Our staff walk round indoor switch rooms every shift to read meters, lamps and temperatures. We want an inspection robot that hangs from the ceiling rail, runs along the cabinets and lowers its cameras to them.

1. Rail, already installed: level steel I-section, lower flange 70 mm wide and 6 mm thick, web 6 mm, bends of 300 mm radius, 110 mm free above the running surface. Speed at least 1 m/s.
2. Supply: 24 V contact line on the web, its two poles 20 and 40 mm above the running surface, contact faces 6 mm from the web's middle. It gives each robot 260 W. A dead stretch of line must not stop it.
3. It carries 1.5 kg of cameras, lamp and microphone, and views any height from 0.65 to 1.95 m below the running surface, all round, and straight up and down. Full lowering takes 20 s at most.
4. In its travelling position: at most 500 mm along the rail, 340 mm across and 810 mm high. Mass at most 25 kg, for two fitters on steps.
5. Someone may push the lowered camera unit across the rail with 50 N, or hit the emergency stop with 200 N. Nothing may drop when power fails. It must notice people and objects ahead, behind and below.
6. Protection: IP42.
7. 100 robots a year. Works cost aim: 7,000 euros each, with tooling written off over three years.
8. We machine, cut and bend sheet, weld and assemble in house. Suppliers cast, forge, mould plastics and rubber, thermoform, extrude, print, coat, wind springs, cut gears and make circuit boards.

# The design

**A 50 N push with a two-metre lever**

The hardest load is the push on the lowered camera head. Its point of action lies 2.23 m below the running surface, so 50 N gives 112 N m about the rail. The robot weighs about 22 kg, or 216 N. Wheels 25 mm either side of the web would let that weight resist only 216 × 0.025 = 5.4 N m. Something must therefore press under the flange, and every joint down to the head must carry its share of the moment.

**Following a 300 mm bend**

One rigid carriage with axles 160 mm apart is simplest, but its wheels would stand asin(80/300) = 15.5° askew in the bend and scrub. I use two swivelling bogies, each with one pair of 70 mm polyurethane-tyred wheels and four acetal guide rollers on the flange's edges. A bought counter roller sits under the flange below each wheel.

Each bogie takes 56 N m. Wheel and opposite counter roller are 54 mm apart across the rail, so each sees about 1.0 kN, and the wheel some 0.1 kN of weight besides. The wheel overhangs its inner bearing by 5 mm and the bearings are 18 mm apart. That bearing carries 1.1 × 23/18 = 1.4 kN, against a static rating of 1.96 kN. The king pin's bearings are 32 mm apart and carry 1.7 kN against 2.85 kN. Each counter roller's stud is 0.5 mm eccentric and is turned to squeeze the tyre 0.3 mm, which removes the play.

One bogie drives. A 100 W servo through 10:1 turns a cross shaft at 300 rpm, and two toothed belts take it 1:1 to both wheels: 5 rev/s × 220 mm = 1.1 m/s. The belts carry 2.3 N m, or 66 N at the tread. Grip is the lower limit: half the weight at a friction of 0.5 gives 54 N, which stops 22 kg from 1 m/s in about 0.2 m. The obstacle sensors see 2 m.

**A lift that does not swing**

Ropes alone would be the cheapest lift. But the head with its cameras weighs an estimated 4.4 kg, or 43 N, and a 50 N push would swing it by about 49°. A telescopic column guides it, and ropes only carry the weight.

The height limit sets the least number of tubes. Seven moving tubes give 1,607 mm of travel in a robot 732 mm high, or 230 mm each. From its travelling position, the lowest view needs 1,950 − 583 = 1,367 mm. A body taller by h also starts h lower, so n tubes need n × (230 + h) = 1,367 − h. Four make the robot about 821 mm high, which is too tall. Five would fit at about 768 mm, and six would just reach at 732 mm, with 13 mm to spare. I take seven for 230 mm of spare reach at that same height, and pay for one more tube, ring and set of guides.

The tubes are extruded 6063 with 1.5 mm walls, from 116 down to 60 mm across. Each has two flats with a V-rib, which keys it against twist. Extrusions vary, so the tubes do not run on each other. At the lower end of each but the last, a closed aluminium ring holds two acetal gibs, set by screws against the next tube's ribs. At the top of each moving tube, two shimmed PA12 pads slide in the tube outside. At least 100 mm of overlap remains.

At the topmost sliding joint the push gives 100 N m about the pads, which sit 94 mm above the gibs, so the gibs take about 1.06 kN. On each loaded rib flank that is 612 N over 15.7 mm², or 39 MPa. That is high for acetal, which yields near 65 MPa, and a leaning tube loads the gib's edges more. So repeated pushes are to be tested, and the 8 mm gibs made longer if they set.

**Nothing drops**

Two 1.2 mm stainless ropes, 900 N each, hang the carrier at the column's end. The springs on their studs share the load: 2 × 14 N/mm × 3.6 mm = 101 N in all. One rope could carry it alone, with a factor near 9.

The drum is 76 mm at the rope's middle, so it needs 101 × 0.038 = 3.8 N m. The winch gives 8 N m. It uses the same size of servo as the travel drive, through a self-locking 80:1 worm gearbox, so a failed brake does not lower the head. At 150°/s the ropes run 99 mm/s. Microswitches on both ropes stop the winch from paying out when one goes slack.

**Turning the cameras**

Two pods, one on each side of the head, balance each other. Both on one side would load the column with 2.4 kg × 9.81 × 0.134 m = 3.2 N m all the time. One shaft tilts both, and the head pans on a hollow spindle. A slip ring in that spindle lets it turn endlessly.

Both axes use the same NEMA 17 stepper, steel worm and 50-tooth bronze wheel. The camera load needs 1.5 × 9.81 × 0.043 = 0.6 N m in tilt, and the drive is rated 2.3 N m. The worm's lead angle is 3.6°, below the usual friction angle, so both axes hold without power or brakes. A pin stops tilt at ±95°.

The head is a short extrusion, open at both ends for the gears and closed by moulded covers on foam gaskets.

**Skins and tools for 300 robots**

The cost aim settles the large covers. I estimate an injection mould of that size at 50,000 euros, or 167 euros a robot over three years. A pressure-forming tool at about 6,000 euros adds 20. So the covers are formed ABS, with draft and soft edges and a wall that thins from 5 to 3.8 mm. The smaller head covers need accurate bosses and stops, and I accept a mould for them. Pads in seven sizes, collar and speaker bezel are printed in PA12 without tools.

The frame is laser-cut aluminium. Two bent 2 mm plates part most of the electronics from the rope gear, and their sloping edges back the side panels. With 200 N on the stop button, a panel strip 125 mm long and wide, less the button's hole, sees about 86 MPa on average. At the hole's edge a notch factor near 1.8 makes it 155 MPa, and 5052-H32 is only sure to reach about 160 before it yields.

**Power down a moving column**

The collector rides on the idle bogie, so it follows the rail. A 25.2 V, 9.6 Ah battery bridges dead stretches: 242 Wh is almost an hour at full power. A 6 mm cable, 5.4 m long, lies in 48 turns inside the column, and webs in the last tube keep it from the ropes there. With the lift lowered, the tubes above have no webs, so rubbing is to be tested. Either of two relays behind the stop button cuts all four drives, while computer and radio stay on.

**Assembly and service**

The column is nested apart, brought up through the base plate and screwed to it. Then come battery, rear plate with winch, drum, front plate with electronics, and the deck with its sheaves. Bogies, side panels and skirt follow, then the head, pods and body covers. The head is built apart. To take it off, the collar is opened and the carrier unscrewed from the last tube, which frees the way to one plug and four spindle screws. The ropes can be changed only with the deck off.

**Check against the brief**

- Rail and speed: met at 1.1 m/s on the straight. In a bend the two driven wheels, tied by one shaft, slip 50/300 = 17% against each other, so speed and tyre wear there are to be tested. The bogies need 15.5° of swivel and have 16°, but their guide rollers keep only about 0.1 mm of play there on a 70 mm flange. Before release the bends must be measured and the rollers spaced to suit. The body stands 92 mm above the running surface, where 110 are free. Belt-tension screw heads pass only 0.8 mm under the flange, so a later rail with a sharp crest would touch them.
- Supply: to be tested. Drives at 9 A and logic at 1.5 A make 252 W, which leaves 8 W for charging. At the 11 A that the line is laid out for, the robot would take 264 W, so the battery's charger backs off once the inlet draws 10.8 A, or 259 W. Dead stretches: met for about 56 minutes.
- View: met for height, all round and down. The tilt axis travels from 583 to 2,183 mm below the running surface, pan is endless and tilt ±95°. Straight up is met only in part: the cameras point there, but the robot's own body hides some of the view. It always hangs above them, so before release I ask the buyer: may things overhead be viewed at a slant, from further along the rail? Lowering takes 16 s of the 20 allowed. The 1.5 kg payload is carried, with 0.6 of the drive's 2.3 N m in tilt.
- Size: met, at 428 of 500 mm along, 298 of 340 across the lamps and 732 of 810 high. Mass: met by estimate, 22 of 25 kg; the control board's box still adds to it, so the robot is to be weighed. As drawn it goes onto the rail only at an open end, and I have to ask the buyer where there is one.
- Push of 50 N: to be tested. Axle and king pin bearings pass by calculation; gib wear, sway and the counter rollers' rating are open. On one pod the push also twists the pan gear with 50 × 0.134 = 6.7 N m. That is above its drive's peak of 4.5 N m, so the strength of its teeth and set screw must be worked out.
- Stop button at 200 N: not shown for the panel, which comes too near its yield at the hole. A backing plate behind the button must be worked out before release; the button itself is to be tested.
- Power failure: met by self-locking worms, with brakes on travel and lift.
- Obstacles: three ultrasonic sensors look both ways and down. To be tested.
- IP42: missed for the body, which is open to the rail. Head and pods are built for it and are to be tested. Since drips from the rail can reach them, both servo motors, the tag reader, the lift's home sensor and the obstacle sensors are bought to IP42 or better. Before release, the control board in the body must get a closed box, and the other electric units there, save the collector on its open line, must be bought to IP42 too; room, cooling and price are to be worked out. The model still lacks both the box and these other units.
- Volume: met, since no process needs more than 100 robots a year. Cost: not costed; all parts and work must be priced against the 7,000 euros before release. Formed covers, printed pads and shared motors serve it; eight tube dies work against it.

design.py (build123d, millimetres) builds the pieces and their assembly, and ends with product, the parts list, where each made piece names the folder of its shop programs. Its other words: bodies: what moves as one, the first standing still; joins: how the copies of a body hold; joints: a tree, each at 0 in the pose drawn; stops: copies that meet at the end of a range; couples: gears, screws, belts and cables; followers: pushed along until they touch; cables: drawn only; order: each copy with the way it comes from, and how far; show: about six seconds of the product at work; stands: false if it is held, hung or bolted down; mounted: what a wall, door or bench holds; part_of: the larger machine; yearly: how many are made in a year; spec: the ratings, loads, sizes and flows of such a product; drives: what moves each axis; tools: tool points with their payload; tolerances: datums, sizes and fits that matter, by piece. Part 1 of 5:

FILE: design.py
"""Rail-hung substation inspection robot: travel, telescopic lift, pan and tilt.

X runs along the rail, the lamp's side is -Y, and all heights count from the tilt axis with the lift stowed.
The rail is the building's: an I-section with a lower flange of 70 x 6 and a 24 V contact line on its web.
The robot travels with the lift stowed, and lowers its head at a standstill.
"""

import functools
import math
from collections import namedtuple

from build123d import *


X, Y, Z = Vector(1, 0, 0), Vector(0, 1, 0), Vector(0, 0, 1)
UP, DOWN = (Align.CENTER, Align.CENTER, Align.MIN), (Align.CENTER, Align.CENTER, Align.MAX)
FRONT, REAR, LEFT, RIGHT = -1, 1, -1, 1
BOTH = (-1, 1)

# Body: corners (x, height, radius) of half the shield, at the covers' rims
BODY_BOTTOM, BODY_HALF = 268, 192
BODY_CORNERS = [(154, BODY_BOTTOM, 27), (BODY_HALF, 420, 200), (BODY_HALF, 542, 22), (171, 567, 27), (142, 572, 18), (112, 655, 42)]
BUMP_R, BUMP_Z, BUMP_BLEND = 40, 635, 6
SLOT_Y, RIDGE_Y = 64, 124  # half the rail's slot and half the body's depth
RIM_Y = SLOT_Y + 0.5
RIDGE_X, RIDGE_Z = 105, 504
UPPER_FALL, SIDE_FALL, LOWER_FALL = 0.1, 0.125, 0.085  # slopes of the facets
CHIN_Z, CHIN_R = 364, 700
UPPER_WEDGE, LOWER_WEDGE = ((143, 563), (160, 558)), ((172, 382), (180, 413))
RIM_R, COVER_DRAFT = 7, 3
COVER_SHEET, COVER_WALL = 5, 3.8  # the sheet, and what forming leaves of it
KEYHOLE, KEYHOLE_DEEP = [(23, 651, 13), (23, 608, 12), (14, 585, 12), (14, 554, 13.9)], 3
NAME_PANEL, NAME_Z, NAME_DEEP = (158, 64, 5), 399, 1
COVER_SCREW_X, COVER_SCREW_Z = 105, (295, 563)
LAMP_D, LAMP_Z, LAMP_THREAD = 54, 478, 22
PANEL_T, PANEL_START, PANEL_END = 2, 96, 18  # side panel: sheet, where its foot begins, its run past the shoulder
PANEL_SCREW_Y, PANEL_SCREW_Z, PANEL_FOOT_SCREW = 50, 500, (126, 14)
STOP_Z, STOP_THREAD = 362, 16
MUSHROOM_Z, MUSHROOM_X, MUSHROOM_D, MUSHROOM_H, STEM_D, STEM_BORE = 366, 207, 86, 19, 26, 13
AERIAL_X, AERIAL_Y, AERIAL_D, AERIAL_L, SMA_THREAD = 124, -44, 19, 52, 6.35
BEZEL_D, BEZEL_Z, BEZEL_H, BEZEL_RIM = 96, 480, 7, 1.5
BEZEL_W, BEZEL_SCREWS = 68, (40, 64)
VENT, VENT_Z, VENT_PITCH, VENTS = (64, 3), 334, 6, 5
SONAR_Z, SONAR_Y, SONAR_THREAD, SONAR_FLANGE = 465, {LEFT: 0, RIGHT: 47}, 18, (22, 2)  # both look level along the rail
SKIRT_TOP, SKIRT_FLOOR, SKIRT_HOLE = (222, 176, 14), (174, 146, 10), 127.5
SKIRT_SHEET, SKIRT_WALL = 3, 2.7  # the sheet, and what forming leaves of it

# Column: one fixed tube and seven that slide; each band is (outside diameter, height of its underside)
BANDS = [(134, 247), (126, 226), (118, 207), (120, 181), (118, 164), (118, 151), (86, 139)]  # the first lies in the skirt and the last in the collar
BAND_STEP = {3: (118, 9)}  # the third stage's band is stepped
STAGES = len(BANDS)
SEAM, RIM_CHAMFER, BAND_SEAM = 0.6, 0.8, (1.2, 1.5)
TUBE_D = [116 - 8 * k for k in range(STAGES + 1)]
TUBE_TOP = [536] * 4 + [508] * 4  # the inner four end under the sheaves
OVERLAPS = [112, 106] + [100] * 5  # what stays of each tube in the one outside it
TUBE_WALL, TUBE_FLAT, TUBE_CORNER, WEB_Y = 1.5, 4, 3.5, 22.5
RIB_W, RIB_H, RIB_FLANK, RIB_ROOM = 6, 1.8, 30, 7  # a V-rib on each flat keys the stages
GIB, GIB_Z, GIB_GAP, GIB_ROOM, GIB_SCREW_L, TUBE_NOTCH, NOTCH_CORNER = (7, 12, 8), 1.2, 0.1, 3, 8, (13, 7), 1.5
LIP, LIP_PLAY, TUBE_SEAT_PLAY, SEAT_CORNER = 3, 0.4, (0.3, 0.05), 5  # a tube's seat has play on its round and on its flats
PAD_H, PAD_ARC, PAD_LAND, PAD_TAIL, PAD_RELIEF, PAD_PLAY, SHIM, PEG_D, PEG_IN = 25, 116, 26, 20, 0.4, 0.05, 0.4, 5, 12
BAND_SCREW_UP, BAND_SCREW_Y, BAND_SCREW_L = 4.8, 11.5, 8
FOOT_SCREW, FOOT_LOBE, FOOT_DEEP = 51, 7, 126
STROKES = [top - overlap - z for top, overlap, (_, z) in zip(TUBE_TOP[1:], OVERLAPS, BANDS)]
LIFT = 1600

# Frame
BASE_Z, BASE_T, BASE_X = BODY_BOTTOM + PANEL_T, 4, 131
BASE_TOP = BASE_Z + BASE_T
PLATE_T, PLATE_BEND, PLATE_FLANGE = 2, 2, 22
PLATE_Y = SLOT_Y - PLATE_T
PLATE_X, PLATE_TOP_X, PLATE_ARM, PLATE_TAB = 182, 84, 20, (72, 108)
TAB_SCREW_X, FLANGE_SCREW_Y, DECK_SCREW_X = (80, 100), 51, (-74, -40, 40, 74)
DECK_Z, DECK_T = 544, 5
DECK_TOP = DECK_Z + DECK_T
EAR_Y, EAR_X = (92, 108), (66, 88, 113)
POST_T, POST_H = 12, 14
STEADY_Z, STEADY, STEADY_SCREW = TUBE_TOP[0] - POST_T / 2, (84, 18), 32

# Travel: the wheels run on the rail's lower flange, the guide rollers on its edges, and a counter roller presses under it below each wheel
RAIL_W, RAIL_T, RAIL_TOP, RAIL_PLAY = 70, 6, 583, 0.5
LINE_Y, LINE_Z = 6, (20, 40)  # the faces of the contact line's two poles, from the web's middle and above the flange
BOGIE_X, SWIVEL = 80, 16
WHEEL_D, WHEEL_W, WHEEL_Y, TREAD, TREAD_KEY = 70, 16, 17, 6, (5, 1.5)  # in a 300 mm bend the hubs stay 7 mm from the contact line
AXLE_Z = RAIL_TOP + WHEEL_D / 2
JOURNAL_D, WHEEL_SEAT, PRESS = 10, 12, 0.03  # the wheels' pressed seats are knurled
AXLE_D, AXLE_HOLE = 8, 15  # shaft ends in the pulleys and the small bearings, and their way through a wall
BOGIE_T, BOGIE_HALF = 6, (50, 54)
BOGIE_TOP = RAIL_TOP - RAIL_T - 3
BOGIE_Z = BOGIE_TOP - BOGIE_T
CHEEK_Y, CHEEK_T, CHEEK_W, CHEEK_BOSS, CHEEK_BORE, CHEEK_SCREW, CHEEK_DOWEL = 40, 12, 60, (34, 14), 22, 17, 25
TONGUE_W, TONGUE_CORNER, TONGUE_END = 16, 1.5, 10
COUNTER_D, COUNTER_W, COUNTER_Y, COUNTER_STUD, COUNTER_SQUEEZE = 26, 12, 23, 8, 0.3
COUNTER_THROW = 0.5  # its stud is eccentric, and is turned to set that squeeze on the rail
COUNTER_Z = RAIL_TOP - RAIL_T - COUNTER_D / 2 + COUNTER_SQUEEZE
ROLLER_X, ROLLER_D, ROLLER_PIN, SHOULDER_L = 41, 20, 6, 12
ROLLER_Y = RAIL_W / 2 + RAIL_PLAY + ROLLER_D / 2
KING_D, KING_SPIGOT, KING_HEAD, KING_HEAD_SCREW, KING_L = 15, 12, (40, 6), 10.5, 41
KING_CUP, KING_FLANGE, KING_FLATS, KING_SCREWS = 38, (56, 4), 44, (37, 29)
BELT_PITCH, BELT_TEETH, BELT_W, PULLEY_TEETH = 3, 100, 9, 30
BELT_SPAN = (BELT_TEETH - PULLEY_TEETH) * BELT_PITCH / 2
CROSS_X = 64
CROSS_Z = AXLE_Z - math.sqrt(BELT_SPAN**2 - CROSS_X**2)
PULLEY_Y, PULLEY_HUB, PULLEY_FLANGE, PULLEY_FACE, PULLEY_FLAT = 77, 7.5, 1.2, 10.3, 0.5
HANGER_Y, HANGER_T, HANGER_W, HANGER_SCREW = 34, 8, 28, 7
GEARBOX, GEARBOX_SCREWS, SERVO, SERVO_L = 44, (20, 30), 40, 112
SHAFT_D, KEY, KEY_L, KEY_DEEP = 10, 3, 16, 1.8  # DIN 6885 key for a 10 mm shaft
KEYWAY_R = SHAFT_D / 2 + KEY - KEY_DEEP + 0.2

# Winch: two 7 x 19 stainless ropes of 1.2 in a nylon coat, 900 N each; the diameters of drum and sheaves are at the rope's middle
DRUM_X, DRUM_Z, DRUM_D, DRUM_HALF, DRUM_WEB = -98, 365, 76, 48, 20
ROPE_D, ROPE_Y, ROPE_PITCH, ROPE_TURNS = 1.6, 26, 2, 41
ROPE_GROOVE_DEEP, ROPE_GROOVE_ANGLE, ROPE_OVERSIZE, KEYHOLE_D, KEYHOLE_SLOT = 0.6, 60, 1.06, 4.5, (5, 2)
KEEPER_D, KEEPER_GAP, KEEPER_SPIGOT = 10, 0.4, 6
DRUM_CUP, DRUM_FLANGE, DRUM_CUP_H, DRUM_CUP_SCREW = 25, 40, (3, 10), 11.5
WINCH_BOX, WINCH_OFFSET, WINCH_SCREWS = (72, 52, 40), 25, (36, 38)
SHEAVE_D, SHEAVE_RIM, SHEAVE_GROOVE_R, SHEAVE_GAP, SHEAVE_PIN = 26, 30, 1, 0.7, 8
SHEAVE_X = (-SHEAVE_D / 2, DRUM_X - DRUM_D / 2 + SHEAVE_D / 2)
SHEAVE_Z = DECK_Z - SHEAVE_GAP - SHEAVE_RIM / 2  # the deck is the keeper of all four sheaves
BLOCK, BLOCK_Z, BLOCK_SCREW, GUIDE_T, GUIDE_EYE = (20, 2 * ROPE_Y - SHOULDER_L), 513, 14, 2, 4
SLACK_X, SWITCH, SWITCH_SCREWS, SWITCH_PRESSED = -97, (19.8, 10.2, 6.4), 9.5, 13.8  # subminiature microswitch: it trips at 14.8 from its holes
STUD_D, STUD_THREAD, STUD_L = 3, 30, 44
SPRING_WIRE, SPRING_D, SPRING_COILS, SPRING_FREE, SPRING_FITTED = 1.1, 7, 5, 13.6, 10  # 14 N/mm, under half the weight of column and head
LIFT_PER_DEGREE = math.pi * DRUM_D / 360

# Electrics in the body: (x, height) on their plate, and sizes
CONTROL_AT, CONTROL_BOARD, BOARD_T, BOARD_INSET, STANDOFF = (12, 356), (128, 100), 1.6, 4, 10
DRIVE_AT, DRIVE = [(-100, 452), (100, 452)], (56, 70, 24)
COMPUTER_AT, COMPUTER = (45, 364), (120, 90, 30)
AIR_AT, AIR = (134, 315), (40, 44, 20)  # inside the front plate, where the room's air comes in by the vents, below all that is warm
BATTERY_X, BATTERY, BATTERY_LUG, BATTERY_SCREW_Y = 89, (62, 76, 116), (10, 12, 6.5), 26
READER_Y, READER, READER_SCREW = 24, (30, 52, 9), 20
COLLECTOR_AT, COLLECTOR_FOOT, COLLECTOR_SCREW = (67, 60), (28, 24, 4), (9, 7)  # on the idle bogie, which follows the rail; inside a 300 mm bend it stays 3 mm from the flange
EAR, EAR_T = 8, 2  # mounting ears of the bought boxes
GROMMET_HOLE, GROMMET_BORE, GROMMET_D, GROMMET_LIP = 25, 19, 31, 2
GROMMETS = {side: [*[(s * x, z) for x, z in ((160, 452), (146, 364)) for s in BOTH], *more] for side, more in ((FRONT, [(104, 354)]), (REAR, [(142, 326), (76, 427)]))}

# Collar and carrier
COLLAR, COLLAR_CUT, COLLAR_Z, COLLAR_WALL = 149, 17, (112, 150.5), 2.5
NECK, NECK_CUT, NECK_Z = 114, 18, 101
COLLAR_SCREW_X, COLLAR_SCREW_Z = 31.5, 135
CARRIER, CARRIER_Z, CARRIER_FLOOR, CARRIER_SCREW_Y = (80, 76), 120, 127, 10
SPINDLE_FLANGE, SPINDLE_SCREW, SPINDLE_BORE, CABLE_BORE = 44, 12.5, 12.5, 14
SOCKET_THREAD, SOCKET_FLANGE, SOCKET_TAIL, PLUG_L = 16, (20, 4), 9, 35  # M12 connector with an M16 x 1.5 panel thread
SLIP_RING, SLIP_RING_Z, SLIP_RING_SET_Z, ROTOR = (12.4, 26), 84, 105, (5, 4)

# Head
HEAD_X, HEAD_TOP, HEAD_BOTTOM, HEAD_CUT, HEAD_WALL = 81, 98, -50, 12, 4
HOUSING_Y, HEAD_Y, HEAD_STOP_D = 41, 77, 8  # each cover stands on four stops, which set the squeeze of its gasket
HEAD_SCREWS = [(s * x, z) for x, z in ((68, 88), (65, -41)) for s in BOTH]
HEAD_FACE_X, HEAD_BEVEL, HEAD_RIM, HEAD_COVER_WALL, MOULD_DRAFT = 68, 10, 3, 2.5, 1  # the sides have draft
HEAD_KINK_Z, HEAD_KINK_R, HEAD_SLOPE, HEAD_CHIN_Z, HEAD_CHIN_R, HEAD_BLEND = 0, 10, 30, -30, 38, 4
BOSS_D, BOSS_X = 41, 85
TILT_FLANGE, TILT_FLANGE_T, TILT_SCREW, TILT_FLOAT = 58, 5, 17.5, 0.3

# Pan and tilt drives
PAN_BLOCK, PAN_BLOCK_Z, PAN_BLOCK_HOLE, PAN_BLOCK_SCREW, PLATE_SCREW, PLATE_DOWEL = (64, 56), 70, 33, (26, 11), (24, 82), (27, 75)
DOWEL_SLOT = (4.5, 3)
MODULE, WHEEL_TEETH, WHEEL_FACE, WHEEL_HUB, WHEEL_L, BACKLASH = 1, 50, 10, 32, 20, 0.06
WORM_D, WORM_L, WORM_CENTRES, WORM_HUB, WORM_END, WORM_HOLE = 16, 22, 33.1, 13, 27, 13
HELIX = math.degrees(math.asin(MODULE / WORM_D))
WORM_LEAD = math.pi * MODULE / math.cos(math.radians(HELIX))
AXIS_D, FLAT_R, WORM_SET_Z, WHEEL_SET_Z = 20, 9, 17, 14.5
FLAG_R, FLAG_W, FLAG_DEEP = 19, 5, 4
TILT_RANGE, TILT_PIN, TILT_PIN_R = 95, (5, 20), 31
TILT_STOP_Z = TILT_PIN_R * math.sin(math.radians(TILT_RANGE - 90)) + TILT_PIN[0] / 2 * math.cos(math.radians(TILT_RANGE - 90))
PAN_WHEEL_Z, TILT_WHEEL_X = PAN_BLOCK_Z - WHEEL_L + WHEEL_FACE / 2, -40
WORMS = {"pan": (WORM_CENTRES, PAN_WHEEL_Z), "tilt": (TILT_WHEEL_X, WORM_CENTRES)}
GEAR_Y, MOTOR_PLATE_T, THRUST_PLATE_T, RETAINER_R = PAN_BLOCK[1] / 2, 4, 6, 11
NEMA, NEMA_L, NEMA_SCREWS, NEMA_PILOT, NEMA_SHAFT = 42.3, 34, 31, 22, 5  # NEMA 17 flange
HOME, HOME_SCREW = (20, 10, 11), 6
HOME_AT = {"pan": (0, PAN_WHEEL_Z - WHEEL_FACE / 2 - 6, 0), "tilt": (TILT_WHEEL_X + WHEEL_FACE / 2 + 6, 0, 90)}
HEAD_BOARD_AT, HEAD_BOARD = (0, 46), (116, 76)

# Pods
POD_X, POD_R, POD_HALF = 134, 57.5, 48
POD_Y, POD_WALL, FRAME_WALL, FRAME_L, FRAME_LIP = 95, 2.5, 2.5, 14, 6
POD_PLATE_T, GASKET_T, GASKET_SQUEEZE, FRAME_SCREW_Y, POD_RIB = 2, 3, 1, 85.5, (8, 3)
SHELL_Y, FRAME_PLAY, FRAME_ROUND = 89, 0.2, 2
SHELL_INNER_X = POD_HALF - FRAME_WALL - POD_WALL
BRACKET, BRACKET_SCREW, TRAY_SCREW, TRAY_T = (12, 44, 36), (16, 12), 8, 3
CAMERA_Y, CAMERA_SCREWS, LENS_Z, LIGHT_Y, LIGHT_Z, LIGHT_SCREW = 42, (32, 36), 11, 81.5, -32, 12
WINDOW_D, LIGHT_WINDOW_D, WINDOW_SEAT = 38, 14, 2
TILT_Z = POD_R

# Standard parts
PITCH = {2: 0.4, 3: 0.5, 4: 0.7, 5: 0.8, 6: 1, 16: 1.5}
CLEARANCE = {2: 2.4, 3: 3.4, 4: 4.5, 5: 5.5}
HEADS = {"ISO4762": {2: (3.8, 2, 1.5), 3: (5.5, 3, 2.5), 4: (7, 4, 3), 5: (8.5, 5, 4)}, "ISO7380": {3: (5.7, 1.65, 2), 4: (7.6, 2.2, 2.5)},
         "ISO10642": {3: (6.72, 1.86, 2), 4: (8.96, 2.48, 2.5), 5: (11.2, 3.1, 3)}, "ISO7045": {5: (9.5, 3.7, 0)}}  # diameter, height, key
BEARINGS = {625: (5, 16, 5, 8.5), 698: (8, 19, 6, 11.5), 6000: (10, 26, 8, 15.1), 6002: (15, 32, 9, 20.4), 6804: (20, 32, 7, 23.8), 6805: (25, 37, 7, 28.8)}  # bore, outside, width, inner ring
CIRCLIPS = {5: (0.6, 4.8, 2.5, 1.1), 8: (0.8, 7.6, 3.2, 1.5), 10: (1, 9.6, 3.3, 1.8), 20: (1.2, 19, 4, 2.6)}  # DIN 471: thickness, groove, lug, width
CLINCH = {3: (4.2, 6.3, 1.5), 4: (5.4, 7.9, 2)}  # self-clinching nuts: hole, body, its height
LOCK_NUTS = {KING_D: (24, 8.6), AXIS_D: (32, 9.6)}  # self-locking slotted shaft nuts of pitch 1: outside, height
NYLOC, WASHER = (5.5, 4), (7, 0.5)  # M3: across, height
LEAD_IN, SEAT, SLIP = 0.4, 0.008, 0.02  # SEAT: the press of a bearing's ring, k5 and N7; SLIP: under size in a hub


# ---------------------------------------------------------------- places and holes

def site(at, along):
    """The place of a screw or hole that starts at a point and runs along a direction, which becomes its -Z."""
    return Location(Plane(at, z_dir=-Vector(along)))


def facing(side, y, x=0, z=0):
    """A place on the front or rear side: its Z points outward and its Y up."""
    return Location(Plane((x, side * y, z), x_dir=-side * X, z_dir=side * Y))


def corners(width, height, centre=(0, 0)):
    return [(centre[0] + i * width / 2, centre[1] + j * height / 2) for i in BOTH for j in BOTH]


def downward(points, z):
    return [((x, y, z), -Z) for x, y in points]


def upward(points, z):
    return [((x, y, z), Z) for x, y in points]


Holes = namedtuple("Holes", "spots d deep blind tap ream sink cbore nut", defaults=(False, 0, False, 0, None, 0))


def clear(m, spots, deep, cbore=None):
    return Holes(spots, CLEARANCE[m], deep, cbore=cbore)


def sunk(m, spots, deep, below=0):
    return Holes(spots, CLEARANCE[m], deep, sink=HEADS["ISO10642"][m][0] + 2 * below)


def tapped(m, spots, deep, blind=False):
    return Holes(spots, m, deep, blind, tap=m)


def clinched(m, spots, deep):
    return Holes(spots, CLINCH[m][0], deep, nut=m)


def reamed(d, spots, deep, blind=False):
    return Holes(spots, d, deep, blind, ream=True, sink=d + 2 * LEAD_IN)


def pilot(holes):
    """Diameter and full depth of the drill that comes before a tap or reamer."""
    if holes.tap:
        return holes.d - PITCH[holes.tap], holes.deep + 2 * PITCH[holes.tap]
    return holes.d - (0.1 if holes.d < 5 else 0.25), holes.deep + 1


def drill(groups):
    """Cuts named groups of holes from the part that is being built."""
    for holes in groups.values():
        with Locations(*[site(*spot) for spot in holes.spots]):
            with Locations((0, 0, 0.5)):
                Cylinder(holes.d / 2, holes.deep + 0.5, align=DOWN, mode=Mode.SUBTRACT)
                if holes.cbore:
                    Cylinder(holes.cbore[0] / 2, holes.cbore[1] + 0.5, align=DOWN, mode=Mode.SUBTRACT)
            if holes.sink:
                Cone(0, holes.sink / 2, holes.sink / 2, align=DOWN, mode=Mode.SUBTRACT)
                Cylinder(holes.sink / 2, 0.5, align=UP, mode=Mode.SUBTRACT)
            if holes.blind:
                d, deep = pilot(holes)
                Cylinder(d / 2, deep, align=DOWN, mode=Mode.SUBTRACT)
                with Locations((0, 0, -deep)):
                    Cone(0, d / 2, 0.3 * d, align=DOWN, mode=Mode.SUBTRACT)


def screws_in(holes, *places):
    """The places of the screws that go through a group of holes, for each place of their piece."""
    sunk_by = holes.cbore[1] if holes.cbore else (holes.sink - HEADS["ISO10642"][int(holes.d)][0]) / 2 if holes.sink else 0
    return [place * site(*spot) * Pos(0, 0, -sunk_by) for place in places or [Location()] for spot in holes.spots]


# ---------------------------------------------------------------- outlines

def rounded_polygon(points):
    """A polygon through (x, y, corner radius)."""
    with BuildSketch() as outline:
        Polygon(*[(x, y) for x, y, _ in points], align=None)
        for x, y, r in points:
            if r:
                fillet(outline.vertices().sort_by_distance((x, y))[0], r)
    face = outline.face()
    return Sketch([face if face.normal_at().Z > 0 else -face])


def about_y(half):
    return rounded_polygon([*half, *[(-x, y, r) for x, y, r in reversed(half)]])


def about_x(half):
    return rounded_polygon([*half, *[(x, -y, r) for x, y, r in reversed(half)]])


def octagon(width, low, high, cut, r, inset=0):
    x, low, high, cut = width / 2 - inset, low + inset, high - inset, cut - inset * (2 - math.sqrt(2))
    return about_y([(x - cut, low, r), (x, low + cut, r), (x, high - cut, r), (x - cut, high, r)])


def steps(*lengths):
    """Half the section of a turned surface from (diameter, from, to) lengths, as (radius, z)."""
    return [(d / 2, z) for d, *ends in lengths for z in ends]


def broken(points, *which):
    """The same half section with a lead-in chamfer at the points of these indices; an end point turns toward its end face."""
    out = []
    for k, (r, z) in enumerate(points):
        if k in which or k - len(points) in which:
            for other in (points[k - 1], points[(k + 1) % len(points)]):
                way = (Vector(*other) - Vector(r, z)).normalized() * LEAD_IN
                out.append((r + way.X, z + way.Y))
        else:
            out.append((r, z))
    return out


def shaft_section(outside, bore=0):
    """A whole half section: the outside, with both ends chamfered, round a plain bore."""
    return broken([(bore / 2, outside[0][1]), *outside, (bore / 2, outside[-1][1])], 1, -2, *((0, -1) if bore else ()))


def housing_for(bearing):
    return BEARINGS[bearing][1] - SEAT


def clip_seat(d, start, face, end, fit=SEAT):
    """A journal from start to end, with the DIN 471 groove of a circlip that lies against face."""
    thick, groove = CIRCLIPS[d][:2]
    far = face + math.copysign(thick + 0.1, face - start)
    return (d + fit, start, face), (groove, face, far), (d - SLIP, far, end)


def spigot(d, shoulder, end):
    """A spigot with a relief groove at its shoulder."""
    return (d - 0.8, shoulder, shoulder + 1.1), (d, shoulder + 1.1, end)


def backward(lengths):
    return [(d, b, a) for d, a, b in reversed(lengths)]


def mirrored(lengths):
    return [(d, -b, -a) for d, a, b in reversed(lengths)]


def turned(section):
    """The sketch of a half section, to be revolved about Z."""
    with BuildSketch(Plane.XZ) as sketch:
        Polygon(*section, align=None)
    return sketch.sketch


# ---------------------------------------------------------------- covers

def body_outline():
    with BuildSketch() as outline:
        add(about_y(BODY_CORNERS))
        with Locations((0, BUMP_Z)):
            Circle(BUMP_R)
        fillet(outline.vertices().filter_by(lambda v: abs(v.X) < BUMP_R and abs(v.Y - BODY_CORNERS[-1][1]) < 0.1), BUMP_BLEND)
    return outline.sketch


def on_upper(x, z):
    return Vector(x, z, RIDGE_Y - UPPER_FALL * (z - RIDGE_Z))


def on_lower(x, z):
    return Vector(x, z, RIDGE_Y - LOWER_FALL * (RIDGE_Z - z))


def on_side(x, z):
    return Vector(x, z, RIDGE_Y - SIDE_FALL * (abs(x) - RIDGE_X))


def facet(a, b, c):
    normal = (b - a).cross(c - a)
    return Plane(a, x_dir=b - a, z_dir=normal if normal.Z > 0 else -normal)


UPPER = facet(on_upper(0, RIDGE_Z), on_upper(1, RIDGE_Z), on_upper(0, BUMP_Z))
LOWER = facet(on_lower(0, RIDGE_Z), on_lower(1, RIDGE_Z), on_lower(0, CHIN_Z))
CHIN = on_lower(0, CHIN_Z) - LOWER.z_dir * CHIN_R
CHIN_OUT = Vector(0, COVER_SCREW_Z[0] - CHIN.Y, math.sqrt(CHIN_R**2 - (COVER_SCREW_Z[0] - CHIN.Y) ** 2)) / CHIN_R
COVER_SEATS = {"lower": (CHIN + CHIN_OUT * CHIN_R, CHIN_OUT), "upper": (on_upper(0, COVER_SCREW_Z[1]), UPPER.z_dir)}
COVER_HOLES = {"screws": clear(5, [(at + X * s * COVER_SCREW_X, -out) for at, out in COVER_SEATS.values() for s in BOTH], COVER_WALL + 1),
               "lamp": Holes([(on_lower(0, LAMP_Z), -LOWER.z_dir)], LAMP_THREAD + 0.5, COVER_WALL + 1)}


def facets():
    """The cover's planes: above and below the ridge, and on each side a flank between two narrow wedges."""
    found = [UPPER, LOWER]
    for s in BOTH:
        apex = on_side(s * RIDGE_X, RIDGE_Z)
        up, up_side, low, low_side = [(s * x, z) for x, z in (*UPPER_WEDGE, *LOWER_WEDGE)]
        found += [facet(apex, on_side(*up_side), on_side(*low_side)), facet(apex, on_upper(*up), on_side(*up_side)), facet(apex, on_lower(*low), on_side(*low_side))]
    return found


@functools.cache
def cover_core():
    """The cover's shape with sharp edges, smaller all round by the rim's radius."""
    behind = 20
    with BuildPart() as core:
        with BuildSketch(Plane.XY.offset(RIM_Y - behind)):
            add(body_outline())
            offset(amount=behind * math.tan(math.radians(COVER_DRAFT)) - RIM_R)
        extrude(amount=RIDGE_Y, taper=COVER_DRAFT)
        for plane in facets():
            split(bisect_by=plane.offset(-RIM_R), keep=Keep.BOTTOM)
        with BuildSketch(Plane.YZ):  # the face curves away toward the chin
            with Locations(Location((CHIN.Y, CHIN.Z), math.degrees(math.atan(LOWER_FALL)))):
                Rectangle(150, CHIN_R + 20, align=(Align.MAX, Align.MIN))
                Circle(CHIN_R - RIM_R, mode=Mode.SUBTRACT)
        extrude(amount=BODY_HALF + 5, both=True, mode=Mode.SUBTRACT)
    return core.part


@functools.cache
def cover_body(inset, past=0):
    """The cover's outside as a solid, or with an inset its inside; past carries it on behind the rim."""
    with BuildPart() as cover:
        add(cover_core())
        offset(amount=RIM_R - inset, kind=Kind.ARC)
        split(bisect_by=Plane.XY.offset(RIM_Y - past))
        wider = inset / 2 + 0.2
        with BuildSketch(UPPER.offset(0.2 - inset)):
            with Locations((0, -RIDGE_Z)):
                add(about_y(KEYHOLE))
            offset(amount=wider)
        extrude(amount=-KEYHOLE_DEEP - 0.2, taper=45, mode=Mode.SUBTRACT)
        with BuildSketch(LOWER.offset(0.2 - inset)):
            with Locations((0, NAME_Z - RIDGE_Z)):
                RectangleRounded(*NAME_PANEL)
            offset(amount=wider)
        extrude(amount=-NAME_DEEP - 0.2, taper=45, mode=Mode.SUBTRACT)
        if not inset:  # the hot sheet rounds the lips of both recesses
            for plane, r in ((UPPER, 6), (LOWER, 3)):
                fillet(cover.faces().filter_by(plane).sort_by(SortBy.AREA)[-1].inner_wires().edges(), r)
    return cover.part


@functools.cache
def make_body_cover():
    with BuildPart() as cover:
        add(cover_body(0))
        add(cover_body(COVER_WALL), mode=Mode.SUBTRACT)
        drill(COVER_HOLES)
    return cover.part


SLOPE = (Vector(BODY_CORNERS[1][0], 0, BODY_CORNERS[1][1]) - Vector(BODY_CORNERS[0][0], 0, BODY_CORNERS[0][1])).normalized()
SLOPE_ANGLE = math.degrees(math.asin(SLOPE.X))


def on_panel(side, z, y=0):
    """A place on the outside of a side panel at a height: its Z points outward, its Y up the panel."""
    knee = BODY_CORNERS[1][1]
    x, out = (BODY_HALF, X) if z > knee else (BODY_HALF - (knee - z) * SLOPE.X / SLOPE.Z, Vector(SLOPE.Z, 0, -SLOPE.X))
    return Location(Plane((side * x, y, z), x_dir=side * Y, z_dir=(side * out.X, 0, out.Z)))


def panel_holes(side):
    spot = lambda z, y=0: (on_panel(side, z, y).position, -Plane(on_panel(side, z, y)).z_dir)
    holes = {"screws": sunk(3, [spot(PANEL_SCREW_Z, s * PANEL_SCREW_Y) for s in BOTH] + upward([(side * PANEL_FOOT_SCREW[0], s * PANEL_FOOT_SCREW[1]) for s in BOTH], BODY_BOTTOM), PANEL_T),
             "aerial": Holes(upward([(side * AERIAL_X, AERIAL_Y)], BODY_BOTTOM), 6.5, PANEL_T),  # SMA bulkhead
             "sonar": Holes([spot(SONAR_Z, SONAR_Y[side])], SONAR_THREAD + 0.3, PANEL_T)}
    if side == LEFT:
        return holes | {"stop": Holes([spot(STOP_Z)], STOP_THREAD + 0.2, PANEL_T)}
    return holes | {"mushroom": Holes([spot(MUSHROOM_Z)], STEM_BORE + 1, PANEL_T), "speaker": Holes([spot(BEZEL_Z)], 50, PANEL_T),
                    "bezel": clinched(3, [((BODY_HALF - PANEL_T, y, z), X) for y, z in corners(*BEZEL_SCREWS, (0, BEZEL_Z))], PANEL_T)}


VENT_AT = [on_panel(RIGHT, VENT_Z) * Pos(0, (k - VENTS // 2) * VENT_PITCH) for k in range(VENTS)]


def side_panel(side):
    (x0, z0, _), (x1, z1, _) = BODY_CORNERS[2:4]
    shoulder = Vector(x1 - x0, 0, z1 - z0).normalized()
    with BuildPart() as panel:
        with BuildSketch(Plane.XZ):
            add(about_y(BODY_CORNERS))
            offset(amount=-PANEL_T, mode=Mode.SUBTRACT)
            with Locations((side * (PANEL_START + BODY_HALF / 2), BODY_BOTTOM + 148)):
                Rectangle(BODY_HALF, 298, mode=Mode.INTERSECT)
        extrude(amount=SLOT_Y, both=True)
        end = Vector(x0, 0, z0) + shoulder * PANEL_END
        split(bisect_by=Plane((side * end.X, 0, end.Z), z_dir=(side * shoulder.X, 0, shoulder.Z)), keep=Keep.BOTTOM)
        drill(panel_holes(side))
        if side == RIGHT:
            with BuildSketch(*[Plane(at) for at in VENT_AT]):
                SlotOverall(*VENT)
            extrude(amount=-PANEL_T, mode=Mode.SUBTRACT)
    return panel.part


def make_left_panel():
    return side_panel(LEFT)


def make_right_panel():
    return side_panel(RIGHT)


BEZEL_HOLES = {"screws": sunk(3, downward(corners(*BEZEL_SCREWS), 4.5), 4.5, below=1.2)}


def make_speaker_bezel():
    with BuildPart() as bezel:
        with BuildSketch(Plane.XZ):
            with BuildLine():
                TangentArc((0, BEZEL_H), (BEZEL_D / 2, BEZEL_RIM), tangent=(1, 0))
                Polyline((BEZEL_D / 2, BEZEL_RIM), (BEZEL_D / 2, 0), (0, 0), (0, BEZEL_H))
            make_face()
        revolve(axis=Axis.Z)
        Box(BEZEL_W, BEZEL_D + 1, BEZEL_H + 1, align=UP, mode=Mode.INTERSECT)
        Cylinder(25, 2, align=UP, mode=Mode.SUBTRACT)  # room for the cone
        with BuildSketch():  # sound holes
            for ring in range(1, 6):
                with PolarLocations(4.6 * ring, 6 * ring):
                    Circle(1.5)
        extrude(amount=BEZEL_H, mode=Mode.SUBTRACT)
        drill(BEZEL_HOLES)
    return bezel.part


STEM_L, WEDGE_L = MUSHROOM_X - on_panel(RIGHT, MUSHROOM_Z).position.X, 6


def mitred_tube(length):
    with BuildPart() as tube:
        with BuildSketch(Plane.XY.offset(length)):
            Circle(STEM_D / 2)
            Circle(STEM_BORE / 2, mode=Mode.SUBTRACT)
        extrude(amount=-length - STEM_D / 2)
        split(bisect_by=Plane.XY.rotated((0, -SLOPE_ANGLE, 0)))
    return tube.part


def make_mushroom_stem():
    return mitred_tube(STEM_L)


def make_mushroom_wedge():
    return mitred_tube(WEDGE_L)  # squares the nut's seat inside the panel


FOOT_SCREWS = corners(2 * FOOT_SCREW, 2 * FOOT_SCREW)
SKIRT_Z = BANDS[0][1] - SKIRT_WALL
SKIRT_H = BODY_BOTTOM - SEAM / 2 - SKIRT_Z
SKIRT_HOLES = {"screws": clear(4, upward(FOOT_SCREWS, 0), SKIRT_WALL)}


def skirt_body(inset, past=0):
    """The skirt's outside as a solid from its floor at z = 0, or with an inset its inside."""
    flare = [(top - floor) / SKIRT_H for top, floor in zip(SKIRT_TOP, SKIRT_FLOOR)]
    with BuildPart() as skirt:
        for z in (inset, SKIRT_H + past):
            width, depth = [floor + grow * z - 2 * inset * math.hypot(1, grow / 2) for floor, grow in zip(SKIRT_FLOOR[:2], flare)]
            with BuildSketch(Plane.XY.offset(z)):
                RectangleRounded(width, depth, SKIRT_FLOOR[2] + flare[2] * z - inset)
        loft(ruled=True)
        fillet(skirt.edges().group_by(Axis.Z)[0], 6 - inset)
    return skirt.part


def make_skirt():
    with BuildPart() as skirt:
        add(skirt_body(0))
        add(skirt_body(SKIRT_WALL, 1), mode=Mode.SUBTRACT)
        Cylinder(SKIRT_HOLE / 2, 3 * SKIRT_WALL, mode=Mode.SUBTRACT)
        drill(SKIRT_HOLES)
    return skirt.part


# ---------------------------------------------------------------- frame

BATTERY_SCREWS = [((BATTERY[0] + BATTERY_LUG[0]) / 2, s * BATTERY_SCREW_Y) for s in BOTH]
BASE_HOLES = {"foot": clear(4, downward(FOOT_SCREWS, BASE_T), BASE_T),
              "tabs": sunk(4, upward([(s * x, side * FLANGE_SCREW_Y) for side in BOTH for x in TAB_SCREW_X for s in BOTH], 0), BASE_T),
              "panels": tapped(3, downward(corners(*[2 * v for v in PANEL_FOOT_SCREW]), BASE_T), BASE_T),
              "battery": tapped(3, downward([(BATTERY_X + x, y) for x, y in BATTERY_SCREWS], BASE_T), BASE_T)}


def make_base_plate():
    with BuildPart() as base:
        with BuildSketch():
            notch = [(AERIAL_X - 9, -SLOT_Y, 3), (AERIAL_X - 9, AERIAL_Y + 12, 3), (BASE_X, AERIAL_Y + 12, 3)]  # room for the aerial's socket
            add(about_y([*notch, (BASE_X, SLOT_Y, 3)]))
            Circle(TUBE_D[0] / 2 + 0.3, mode=Mode.SUBTRACT)
        extrude(amount=BASE_T)
        drill(BASE_HOLES)
    return base.part


def plate_point(side, at):
    """A point (x, height) of the robot in a frame plate's own coordinates."""
    return -side * at[0], at[1]


def ear_screws(size, centre=(0, 0)):
    return corners(size[0] + EAR, size[1] - 2 * EAR, centre)


def board_screws(size, centre=(0, 0)):
    return corners(size[0] - 2 * BOARD_INSET, size[1] - 2 * BOARD_INSET, centre)


KEEPER_AT = (DRUM_D / 2 + ROPE_D / 2 + KEEPER_GAP + KEEPER_D / 2) * math.sqrt(2)
KEEPERS = corners(KEEPER_AT, KEEPER_AT, (DRUM_X, DRUM_Z))


def plate_holes(side):
    outside = lambda points: downward([plate_point(side, p) for p in points], PLATE_T)
    inside = lambda points: upward([plate_point(side, p) for p in points], 0)
    flange_z = FLANGE_SCREW_Y - PLATE_Y
    holes = {"flanges": clinched(4, [((s * x, BASE_TOP + PLATE_T, flange_z), -Y) for x in TAB_SCREW_X for s in BOTH] + [((x, DECK_Z - PLATE_T, flange_z), Y) for x in DECK_SCREW_X], PLATE_T),
             "panels": clinched(3, [((s * (BODY_HALF - PANEL_T - PLATE_T), PANEL_SCREW_Z, PANEL_SCREW_Y - PLATE_Y), s * X) for s in BOTH], PLATE_T),
             "grommets": Holes(outside(GROMMETS[side]), GROMMET_HOLE, PLATE_T),
             "posts": clear(4, inside([(s * COVER_SCREW_X, COVER_SCREW_Z[0]) for s in BOTH]), PLATE_T),
             "steady": clear(4, outside([(s * STEADY_SCREW, STEADY_Z) for s in BOTH]), PLATE_T),
             "drum": Holes(outside([(DRUM_X, DRUM_Z)]), AXLE_HOLE, PLATE_T)}
    if side == FRONT:
        air = outside([(AIR_AT[0], AIR_AT[1] + s * (AIR[0] + EAR) / 2) for s in BOTH])
        return holes | {"keepers": clear(4, outside(KEEPERS), PLATE_T),
                        "units": clinched(3, inside([*board_screws(CONTROL_BOARD, CONTROL_AT), *corners(2 * DRUM_CUP_SCREW, 2 * DRUM_CUP_SCREW, (DRUM_X, DRUM_Z)),
                                                     *[p for at in DRIVE_AT for p in ear_screws(DRIVE, at)]]) + air, PLATE_T)}
    return holes | {"keepers": Holes(outside(KEEPERS), KEEPER_SPIGOT, PLATE_T),
                    "units": clinched(3, inside(ear_screws(COMPUTER, COMPUTER_AT)), PLATE_T),
                    "winch": clinched(4, inside(corners(*WINCH_SCREWS, (DRUM_X, DRUM_Z))), PLATE_T)}


BEND_R = PLATE_BEND + PLATE_T
# flanges: the middle of the line where the bend starts, the way out of the plate, the width
PLATE_FLANGES = [((0, DECK_Z - BEND_R), Y, 2 * PLATE_TOP_X),
                 *[((s * sum(PLATE_TAB) / 2, BASE_TOP + BEND_R), -Y, PLATE_TAB[1] - PLATE_TAB[0]) for s in BOTH],
                 *[((s * (BODY_HALF - PANEL_T - BEND_R), PANEL_SCREW_Z), s * X, PLATE_ARM) for s in BOTH]]


def plate_outline():
    """The plates wall the electrics off from the mechanism, and their sloping edges back the side panels against a blow on the stop button."""
    arm_x, arm_low, arm_high = BODY_HALF - PANEL_T - BEND_R, PANEL_SCREW_Z - PLATE_ARM / 2, PANEL_SCREW_Z + PLATE_ARM / 2
    low, knee, edge, lean = BASE_TOP + BEND_R, BODY_CORNERS[1][1], BODY_HALF - (PANEL_T + SEAM) / SLOPE.Z, SLOPE.X / SLOPE.Z
    return about_y([(edge - (knee - low) * lean, low, 16), (PLATE_X, knee - (edge - PLATE_X) / lean, 30), (PLATE_X, arm_low, 2), (arm_x, arm_low, 0), (arm_x, arm_high, 0),
                    (PLATE_TOP_X + 20, arm_high, 10), (PLATE_TOP_X, DECK_Z - 12, 10), (PLATE_TOP_X, DECK_Z - BEND_R, 0)])


def frame_plate(side):
    with BuildPart() as plate:
        extrude(plate_outline(), PLATE_T)
        for (x, y), way, width in PLATE_FLANGES:
            with BuildSketch(Plane((x, y, -PLATE_BEND), x_dir=way, z_dir=way.cross(Z))):
                Circle(BEND_R)
                Circle(PLATE_BEND, mode=Mode.SUBTRACT)
                Rectangle(BEND_R, BEND_R, align=Align.MIN, mode=Mode.INTERSECT)
                with Locations((PLATE_BEND, 0)):
                    Rectangle(PLATE_T, PLATE_FLANGE - BEND_R, align=(Align.MIN, Align.MAX))
            extrude(amount=width / 2, both=True)
        drill(plate_holes(side))
    return plate.part


def make_front_plate():
    return frame_plate(FRONT)


def make_rear_plate():
    return frame_plate(REAR)


POST_SCREW_Y, SLACK_Y = sum(EAR_Y) / 2, ROPE_Y + ROPE_D / 2 + SWITCH_PRESSED
DECK_HOLES = {"frame": sunk(4, downward([(x, side * FLANGE_SCREW_Y) for x in DECK_SCREW_X for side in BOTH], DECK_T), DECK_T),
              "cups": tapped(4, downward([p for s in BOTH for p in corners(*KING_SCREWS, (s * BOGIE_X, 0))], DECK_T), DECK_T),
              "blocks": sunk(4, downward([(x, s * BLOCK_SCREW) for x in SHEAVE_X for s in BOTH], DECK_T), DECK_T),
              "posts": clear(4, upward(corners(2 * COVER_SCREW_X, 2 * POST_SCREW_Y), 0), DECK_T),
              "switches": tapped(2, downward(corners(SWITCH_SCREWS, 2 * SLACK_Y, (SLACK_X, 0)), DECK_T), DECK_T),
              "reader": tapped(3, downward([(s * READER_SCREW, READER_Y) for s in BOTH], DECK_T), DECK_T)}
DECK_CABLE_SLOTS = {"head": ((3.5, -9), (12, 30)), "lift home": ((-28, -2), (10, 14))}  # each passes its cable's plug


def make_deck():
    (near, far), (root, elbow, tip) = EAR_Y, EAR_X
    ear = [(elbow, near, 6), (tip, near, 3), (tip, far, 3), (root, far, 10), (root, SLOT_Y, 4)]  # reaches round the belts to a cover post
    with BuildPart() as deck:
        with BuildSketch():
            add(about_x([(BOGIE_X + KING_FLANGE[0] / 2, 42, 10), (elbow, PLATE_Y, 6), *ear, *[(-x, y, r) for x, y, r in reversed(ear)], (-elbow, SLOT_Y, 6), (-145, SLOT_Y, 6)]))
            with Locations(*[(s * BOGIE_X, 0) for s in BOTH]):
                Circle(KING_CUP / 2 + 0.15, mode=Mode.SUBTRACT)
            for at, size in DECK_CABLE_SLOTS.values():
                with Locations(at):
                    RectangleRounded(*size, 3, mode=Mode.SUBTRACT)
        extrude(amount=DECK_T)
        drill(DECK_HOLES)
    return deck.part


def post_seat(which):
    """Where the cover's inside meets a post, and the screw's direction, in the post's coordinates: X outward, Y up."""
    at, out = COVER_SEATS[which]
    inner = at - out * COVER_WALL
    return Vector(inner.Z - SLOT_Y, inner.Y - COVER_SCREW_Z[which == "upper"], POST_T / 2), -Vector(out.Z, out.Y, 0)


def post_face(which, y):
    at, along = post_seat(which)
    return at.X - (y - at.Y) * along.Y / along.X, y, 1


POST_LEDGE = DECK_TOP - COVER_SCREW_Z[1]
LOWER_POST_HOLES = {"cover": tapped(5, [post_seat("lower")], 10, True), "plate": tapped(4, [((0, 0, POST_T / 2), X)], 10, True)}
UPPER_POST_HOLES = {"cover": tapped(5, [post_seat("upper")], 8.5, True), "deck": tapped(4, [((POST_SCREW_Y - SLOT_Y, POST_LEDGE, POST_T / 2), Y)], 9, True)}


def make_lower_post():
    with BuildPart() as post:
        extrude(rounded_polygon([(0, -POST_H / 2, 1), post_face("lower", -POST_H / 2), post_face("lower", POST_H / 2), (0, POST_H / 2, 1)]), POST_T)
        drill(LOWER_POST_HOLES)
    return post.part


def make_upper_post():
    near, far = EAR_Y[0] - SLOT_Y, EAR_Y[1] - SLOT_Y + 0.3
    with BuildPart() as post:  # its lip hooks over the deck's ear
        extrude(rounded_polygon([(near, POST_LEDGE, 1), (far, POST_LEDGE, 0), (far, POST_LEDGE - 4, 1), post_face("upper", POST_LEDGE - 4), post_face("upper", POST_H / 2), (near, POST_H / 2, 1)]), POST_T)
        drill(UPPER_POST_HOLES)
    return post.part


STEADY_HOLES = {"plate": tapped(4, [((s * STEADY_SCREW, PLATE_Y, POST_T / 2), -Y) for s in BOTH], 8, True)}


def make_column_steady():
    """The frame plates press one of these on each side of the fixed tube's top."""
    with BuildPart() as steady:
        with BuildSketch():
            with Locations((0, PLATE_Y)):
                Rectangle(*STEADY, align=(Align.CENTER, Align.MAX))
            Circle(TUBE_D[0] / 2, mode=Mode.SUBTRACT)
        extrude(amount=POST_T)
        drill(STEADY_HOLES)
    return steady.part


# ---------------------------------------------------------------- bogies

# 50 N across the lowered head is 111 N m about the rail: 1.1 kN on a wheel and 1 kN on the counter roller opposite,
# 1.4 kN on an axle bearing (rated 1.96 kN standing) and 1.7 kN on a king pin bearing (2.85 kN)
CHEEK_SCREWS = corners(2 * CHEEK_SCREW, 2 * CHEEK_Y + CHEEK_T)
CHEEK_DOWELS = corners(2 * CHEEK_DOWEL, 2 * CHEEK_Y + CHEEK_T)
ROLLERS = corners(2 * ROLLER_X, 2 * ROLLER_Y)
KING_HEAD_SCREWS = corners(2 * KING_HEAD_SCREW, 2 * KING_HEAD_SCREW)
BOGIE_HOLES = {"cheeks": clear(5, upward(CHEEK_SCREWS, 0), BOGIE_T), "dowels": reamed(4, upward(CHEEK_DOWELS, 0), BOGIE_T),
               "rollers": tapped(5, downward(ROLLERS, BOGIE_T), BOGIE_T), "king pin": reamed(KING_SPIGOT, upward([(0, 0)], 0), BOGIE_T),
               "king pin's head": sunk(5, downward(KING_HEAD_SCREWS, BOGIE_T), BOGIE_T)}
COLLECTOR_SCREWS = [(s * COLLECTOR_SCREW[0], COLLECTOR_SCREW[1]) for s in BOTH]
IDLE_BOGIE_HOLES = BOGIE_HOLES | {"collector": tapped(3, downward([(COLLECTOR_AT[0] + x, COLLECTOR_AT[1] + y) for x, y in COLLECTOR_SCREWS], BOGIE_T), BOGIE_T)}
DRIVE_SLOTS = [*corners(2 * HANGER_SCREW, 2 * HANGER_Y + HANGER_T - 1, (CROSS_X, 0)), *corners(*GEARBOX_SCREWS, (CROSS_X, 0))]


def bogie_outline(*nose):
    """Notched on each side for a cheek's tongue and its counter roller."""
    length, half = BOGIE_HALF
    notch = [(TONGUE_W / 2 + TONGUE_CORNER + 0.5, half, 1), (TONGUE_W / 2 + TONGUE_CORNER + 0.5, COUNTER_Y + COUNTER_W + 2, 1),
             (COUNTER_D / 2 + 1, COUNTER_Y + COUNTER_W + 2, 1), (COUNTER_D / 2 + 1, COUNTER_Y - 2, 2)]
    return about_x([*nose, (length, half, 6), *notch, *[(-x, y, r) for x, y, r in reversed(notch)], (-length, half, 6)])


def make_idle_bogie_base():
    (x, y), (width, depth, _) = COLLECTOR_AT, COLLECTOR_FOOT
    with BuildPart() as base:
        with BuildSketch():
            add(bogie_outline())
            add(rounded_polygon([(ROLLER_X, y - 1.5 * depth, 0), (x + width / 2, y - depth / 2, 4), (x + width / 2, y + depth / 2, 4), (x - width / 2, y + depth / 2, 4), (ROLLER_X, BOGIE_HALF[1], 0)]))  # the collector's seat
        extrude(amount=BOGIE_T)
        drill(IDLE_BOGIE_HOLES)
    return base.part

def make_drive_bogie_base():
    nose = HANGER_Y + HANGER_T + 2  # swings clear of the covers
    with BuildPart() as base:
        with BuildSketch():
            add(bogie_outline((CROSS_X + 20, nose, 10), (CROSS_X - 4, nose, 6)))
            with Locations(*DRIVE_SLOTS):  # the drive slides in these to tighten the belts
                SlotOverall(8, 4.5, mode=Mode.SUBTRACT)
        extrude(amount=BOGIE_T)
        drill(BOGIE_HOLES)
    return base.part


CHEEK_H, COUNTER_DROP = AXLE_Z - BOGIE_TOP, AXLE_Z - COUNTER_Z
CHEEK_HOLES = {"screws": tapped(5, [((s * CHEEK_SCREW, -CHEEK_H, CHEEK_T / 2), Y) for s in BOTH], 12, True),
               "dowels": reamed(4, [((s * CHEEK_DOWEL, -CHEEK_H, CHEEK_T / 2), Y) for s in BOTH], 7, True),
               "counter roller": reamed(COUNTER_STUD, downward([(0, -COUNTER_DROP)], CHEEK_T), CHEEK_T)}


def bearing_seat(number, at, along):
    """Cuts a bearing's seat, with its lead-in, into the part that is being built."""
    outside, width = housing_for(number), BEARINGS[number][2]
    with Locations(site(at, along)):
        Cylinder(outside / 2, width, align=DOWN, mode=Mode.SUBTRACT)
        Cone(outside / 2, outside / 2 + LEAD_IN, LEAD_IN, align=DOWN, mode=Mode.SUBTRACT)


def make_cheek():
    """Its boss reaches into the wheel's dish, and its tongue under the rail."""
    boss_d, boss_l = CHEEK_BOSS
    with BuildPart() as cheek:
        extrude(about_y([(TONGUE_W / 2, -COUNTER_DROP - TONGUE_END, 6), (TONGUE_W / 2, -CHEEK_H, TONGUE_CORNER), (CHEEK_W / 2, -CHEEK_H, 1), (CHEEK_W / 2, 12 - CHEEK_H, 10),
                         (boss_d / 2, boss_d / 2 + 1, 16)]), CHEEK_T)
        Cylinder(boss_d / 2, boss_l, align=DOWN)
        Cylinder(CHEEK_BORE / 2, 2 * boss_l, mode=Mode.SUBTRACT)
        bearing_seat(6000, (0, 0, CHEEK_T), -Z)
        bearing_seat(6000, (0, 0, -boss_l), Z)
        drill(CHEEK_HOLES)
    return cheek.part


def spacer_section(bearing, span):
    """A sleeve between the inner rings of two bearings that span a length, so that no press or nut loads their balls."""
    bore, _, width, ring = BEARINGS[bearing]
    return shaft_section(steps((math.floor(ring - 0.5), 0, span - 2 * width)), bore + 0.2)


def revolved(section):
    with BuildPart() as part:
        revolve(turned(section), Axis.Z)
    return part.part


AXLE_SPACER_SECTION, KING_SPACER_SECTION = spacer_section(6000, CHEEK_BOSS[1] + CHEEK_T), spacer_section(6002, KING_L)


def make_axle_spacer():
    return revolved(AXLE_SPACER_SECTION)


def make_king_spacer():
    return revolved(KING_SPACER_SECTION)


HANGER_H = BOGIE_Z - CROSS_Z
HANGER_HOLES = {"screws": tapped(4, [((s * HANGER_SCREW, HANGER_H, HANGER_T / 2 - 0.5), -Y) for s in BOTH], 8, True)}


def make_shaft_hanger():
    with BuildPart() as hanger:
        extrude(about_y([(HANGER_W / 2, -14, 12), (HANGER_W / 2, HANGER_H, 1)]), HANGER_T)
        Cylinder(AXLE_HOLE / 2, HANGER_T, align=UP, mode=Mode.SUBTRACT)
        bearing_seat(698, (0, 0, 0), Z)
        drill(HANGER_HOLES)
    return hanger.part


HUB_D, HUB_WEB = WHEEL_D - 2 * TREAD, 7
HUB_LAND = (WHEEL_W - TREAD_KEY[0]) / 2
HUB_RIM = steps((HUB_D, 0, HUB_LAND), (HUB_D - 2 * TREAD_KEY[1], HUB_LAND, WHEEL_W - HUB_LAND), (HUB_D, WHEEL_W - HUB_LAND, WHEEL_W))  # a groove and two knurled lands key the tyre
WHEEL_HUB_SECTION = broken([*HUB_RIM, *steps((HUB_D - 10, WHEEL_W, HUB_WEB), (WHEEL_SEAT, HUB_WEB, 0))], -2)
TYRE_SECTION = [(WHEEL_D / 2 - 1, 0), (WHEEL_D / 2, 1), (WHEEL_D / 2, WHEEL_W - 1), (WHEEL_D / 2 - 1, WHEEL_W), *HUB_RIM[::-1]]


def make_wheel_hub():
    with BuildPart() as hub:
        revolve(turned(WHEEL_HUB_SECTION), Axis.Z)
    return hub.part


def make_tyre():
    with BuildPart() as tyre:
        revolve(turned(TYRE_SECTION), Axis.Z)
    return tyre.part


AXLE_SHOULDER, AXLE_END = CHEEK_Y - CHEEK_BOSS[1], CHEEK_Y + CHEEK_T + 3
# Along Z from the rail's middle: the wheel's press seat, a collar, and the journal for both bearings
AXLE_STEPS = [(WHEEL_SEAT + PRESS, WHEEL_Y, WHEEL_Y + HUB_WEB), (14.5, WHEEL_Y + HUB_WEB, AXLE_SHOULDER), *clip_seat(JOURNAL_D, AXLE_SHOULDER, CHEEK_Y + CHEEK_T, AXLE_END)]
IDLE_AXLE_SECTION, DRIVE_AXLE_SECTION = shaft_section(steps(*AXLE_STEPS)), shaft_section(steps(*AXLE_STEPS, (AXLE_D - SLIP, AXLE_END, PULLEY_Y)))


def make_idle_axle():
    with BuildPart() as axle:
        revolve(turned(IDLE_AXLE_SECTION), Axis.Z)
    return axle.part


def pulley_flats(*ends):
    """Cuts flats for the pulleys' set screws into the +X side of the shaft that is being built."""
    with Locations(*[(AXLE_D / 2, 0, end * PULLEY_Y) for end in ends]):
        Box(2 * PULLEY_FLAT, AXLE_D, 2 * PULLEY_HUB, mode=Mode.SUBTRACT)


def make_drive_axle():
    with BuildPart() as axle:
        revolve(turned(DRIVE_AXLE_SECTION), Axis.Z)
        pulley_flats(1)
    return axle.part


def keyways(*heights):
    """Cuts seats for the keys into the +X side of the shaft that is being built."""
    with Locations(*[Location(Plane((SHAFT_D / 2 - KEY_DEEP, 0, z), x_dir=Z, z_dir=X)) for z in heights]):
        add(make_key(), mode=Mode.SUBTRACT)


CROSS_END = [(AXLE_D + 0.01, HANGER_Y, HANGER_Y + BEARINGS[698][2]), (AXLE_D - SLIP, HANGER_Y + BEARINGS[698][2], PULLEY_Y)]  # m5 under the belts' pull
CROSS_SHAFT_SECTION = shaft_section(steps(*mirrored(CROSS_END), (SHAFT_D, -HANGER_Y, HANGER_Y), *CROSS_END))


def make_cross_shaft():
    with BuildPart() as shaft:
        revolve(turned(CROSS_SHAFT_SECTION), Axis.Z)
        keyways(0)
        pulley_flats(*BOTH)
    return shaft.part


# The body hangs from the king pin's lower bearing. The pin slips into both inner rings, and its nut clamps them and their spacer; z = 0 is the deck's top
KING_SEAT_Z = BOGIE_Z - DECK_TOP
KING_TOP = KING_SEAT_Z - KING_HEAD[1] - 1
KING_LOW, KING_FLANGE_Z = KING_TOP - KING_L, -DECK_T - KING_FLANGE[1]
KING_END = KING_LOW - LOCK_NUTS[KING_D][1] - 1.4
KING_PIN_SECTION = shaft_section(steps((KING_D - SLIP / 2, KING_END, KING_TOP), (19.5, KING_TOP, KING_TOP + 1), (KING_HEAD[0], KING_TOP + 1, KING_SEAT_Z), (KING_SPIGOT - SLIP, KING_SEAT_Z, KING_SEAT_Z + BOGIE_T - 1)))
KING_PIN_HOLES = {"bogie": tapped(5, downward(KING_HEAD_SCREWS, KING_SEAT_Z), KING_HEAD[1])}
KING_SHOULDERS = (KING_TOP - BEARINGS[6002][2], KING_LOW + BEARINGS[6002][2])
KING_CUP_SECTION = broken([*steps((KING_CUP, KING_LOW, KING_FLANGE_Z), (KING_FLANGE[0], KING_FLANGE_Z, -DECK_T), *spigot(KING_CUP, -DECK_T, KING_TOP)),
                           *steps((housing_for(6002), KING_TOP, KING_SHOULDERS[0]), (28, *KING_SHOULDERS), (housing_for(6002), KING_SHOULDERS[1], KING_LOW))], 0, 7, 8, -1)
KING_CUP_HOLES = {"deck": clear(4, upward(corners(*KING_SCREWS), KING_FLANGE_Z), KING_FLANGE[1])}


def make_king_pin():
    with BuildPart() as pin:
        revolve(turned(KING_PIN_SECTION), Axis.Z)
        drill(KING_PIN_HOLES)
    return pin.part


def make_king_pin_cup():
    with BuildPart() as cup:
        revolve(turned(KING_CUP_SECTION), Axis.Z)
        Box(2 * KING_FLANGE[0], KING_FLATS, 2 * KING_L, mode=Mode.INTERSECT)  # the ropes pass beside the flange
        drill(KING_CUP_HOLES)
    return cup.part


RUN_PLAY = 0.2
ROLLER_SECTION = shaft_section(steps((ROLLER_D, RUN_PLAY, SHOULDER_L - RUN_PLAY)), ROLLER_PIN + 0.1)


def make_guide_roller():
    with BuildPart() as roller:
        revolve(turned(ROLLER_SECTION), Axis.Z)
    return roller.part


# ---------------------------------------------------------------- winch

ROPE_SEAT, ROPE_HALF = DRUM_D - ROPE_D, ROPE_TURNS * ROPE_PITCH / 2
DRUM_RELIEF, DRUM_BARREL, DRUM_RIM, DRUM_BORE = DRUM_HALF - 2.5, ROPE_SEAT + 2 * ROPE_GROOVE_DEEP, DRUM_D + ROPE_D, DRUM_D - 8
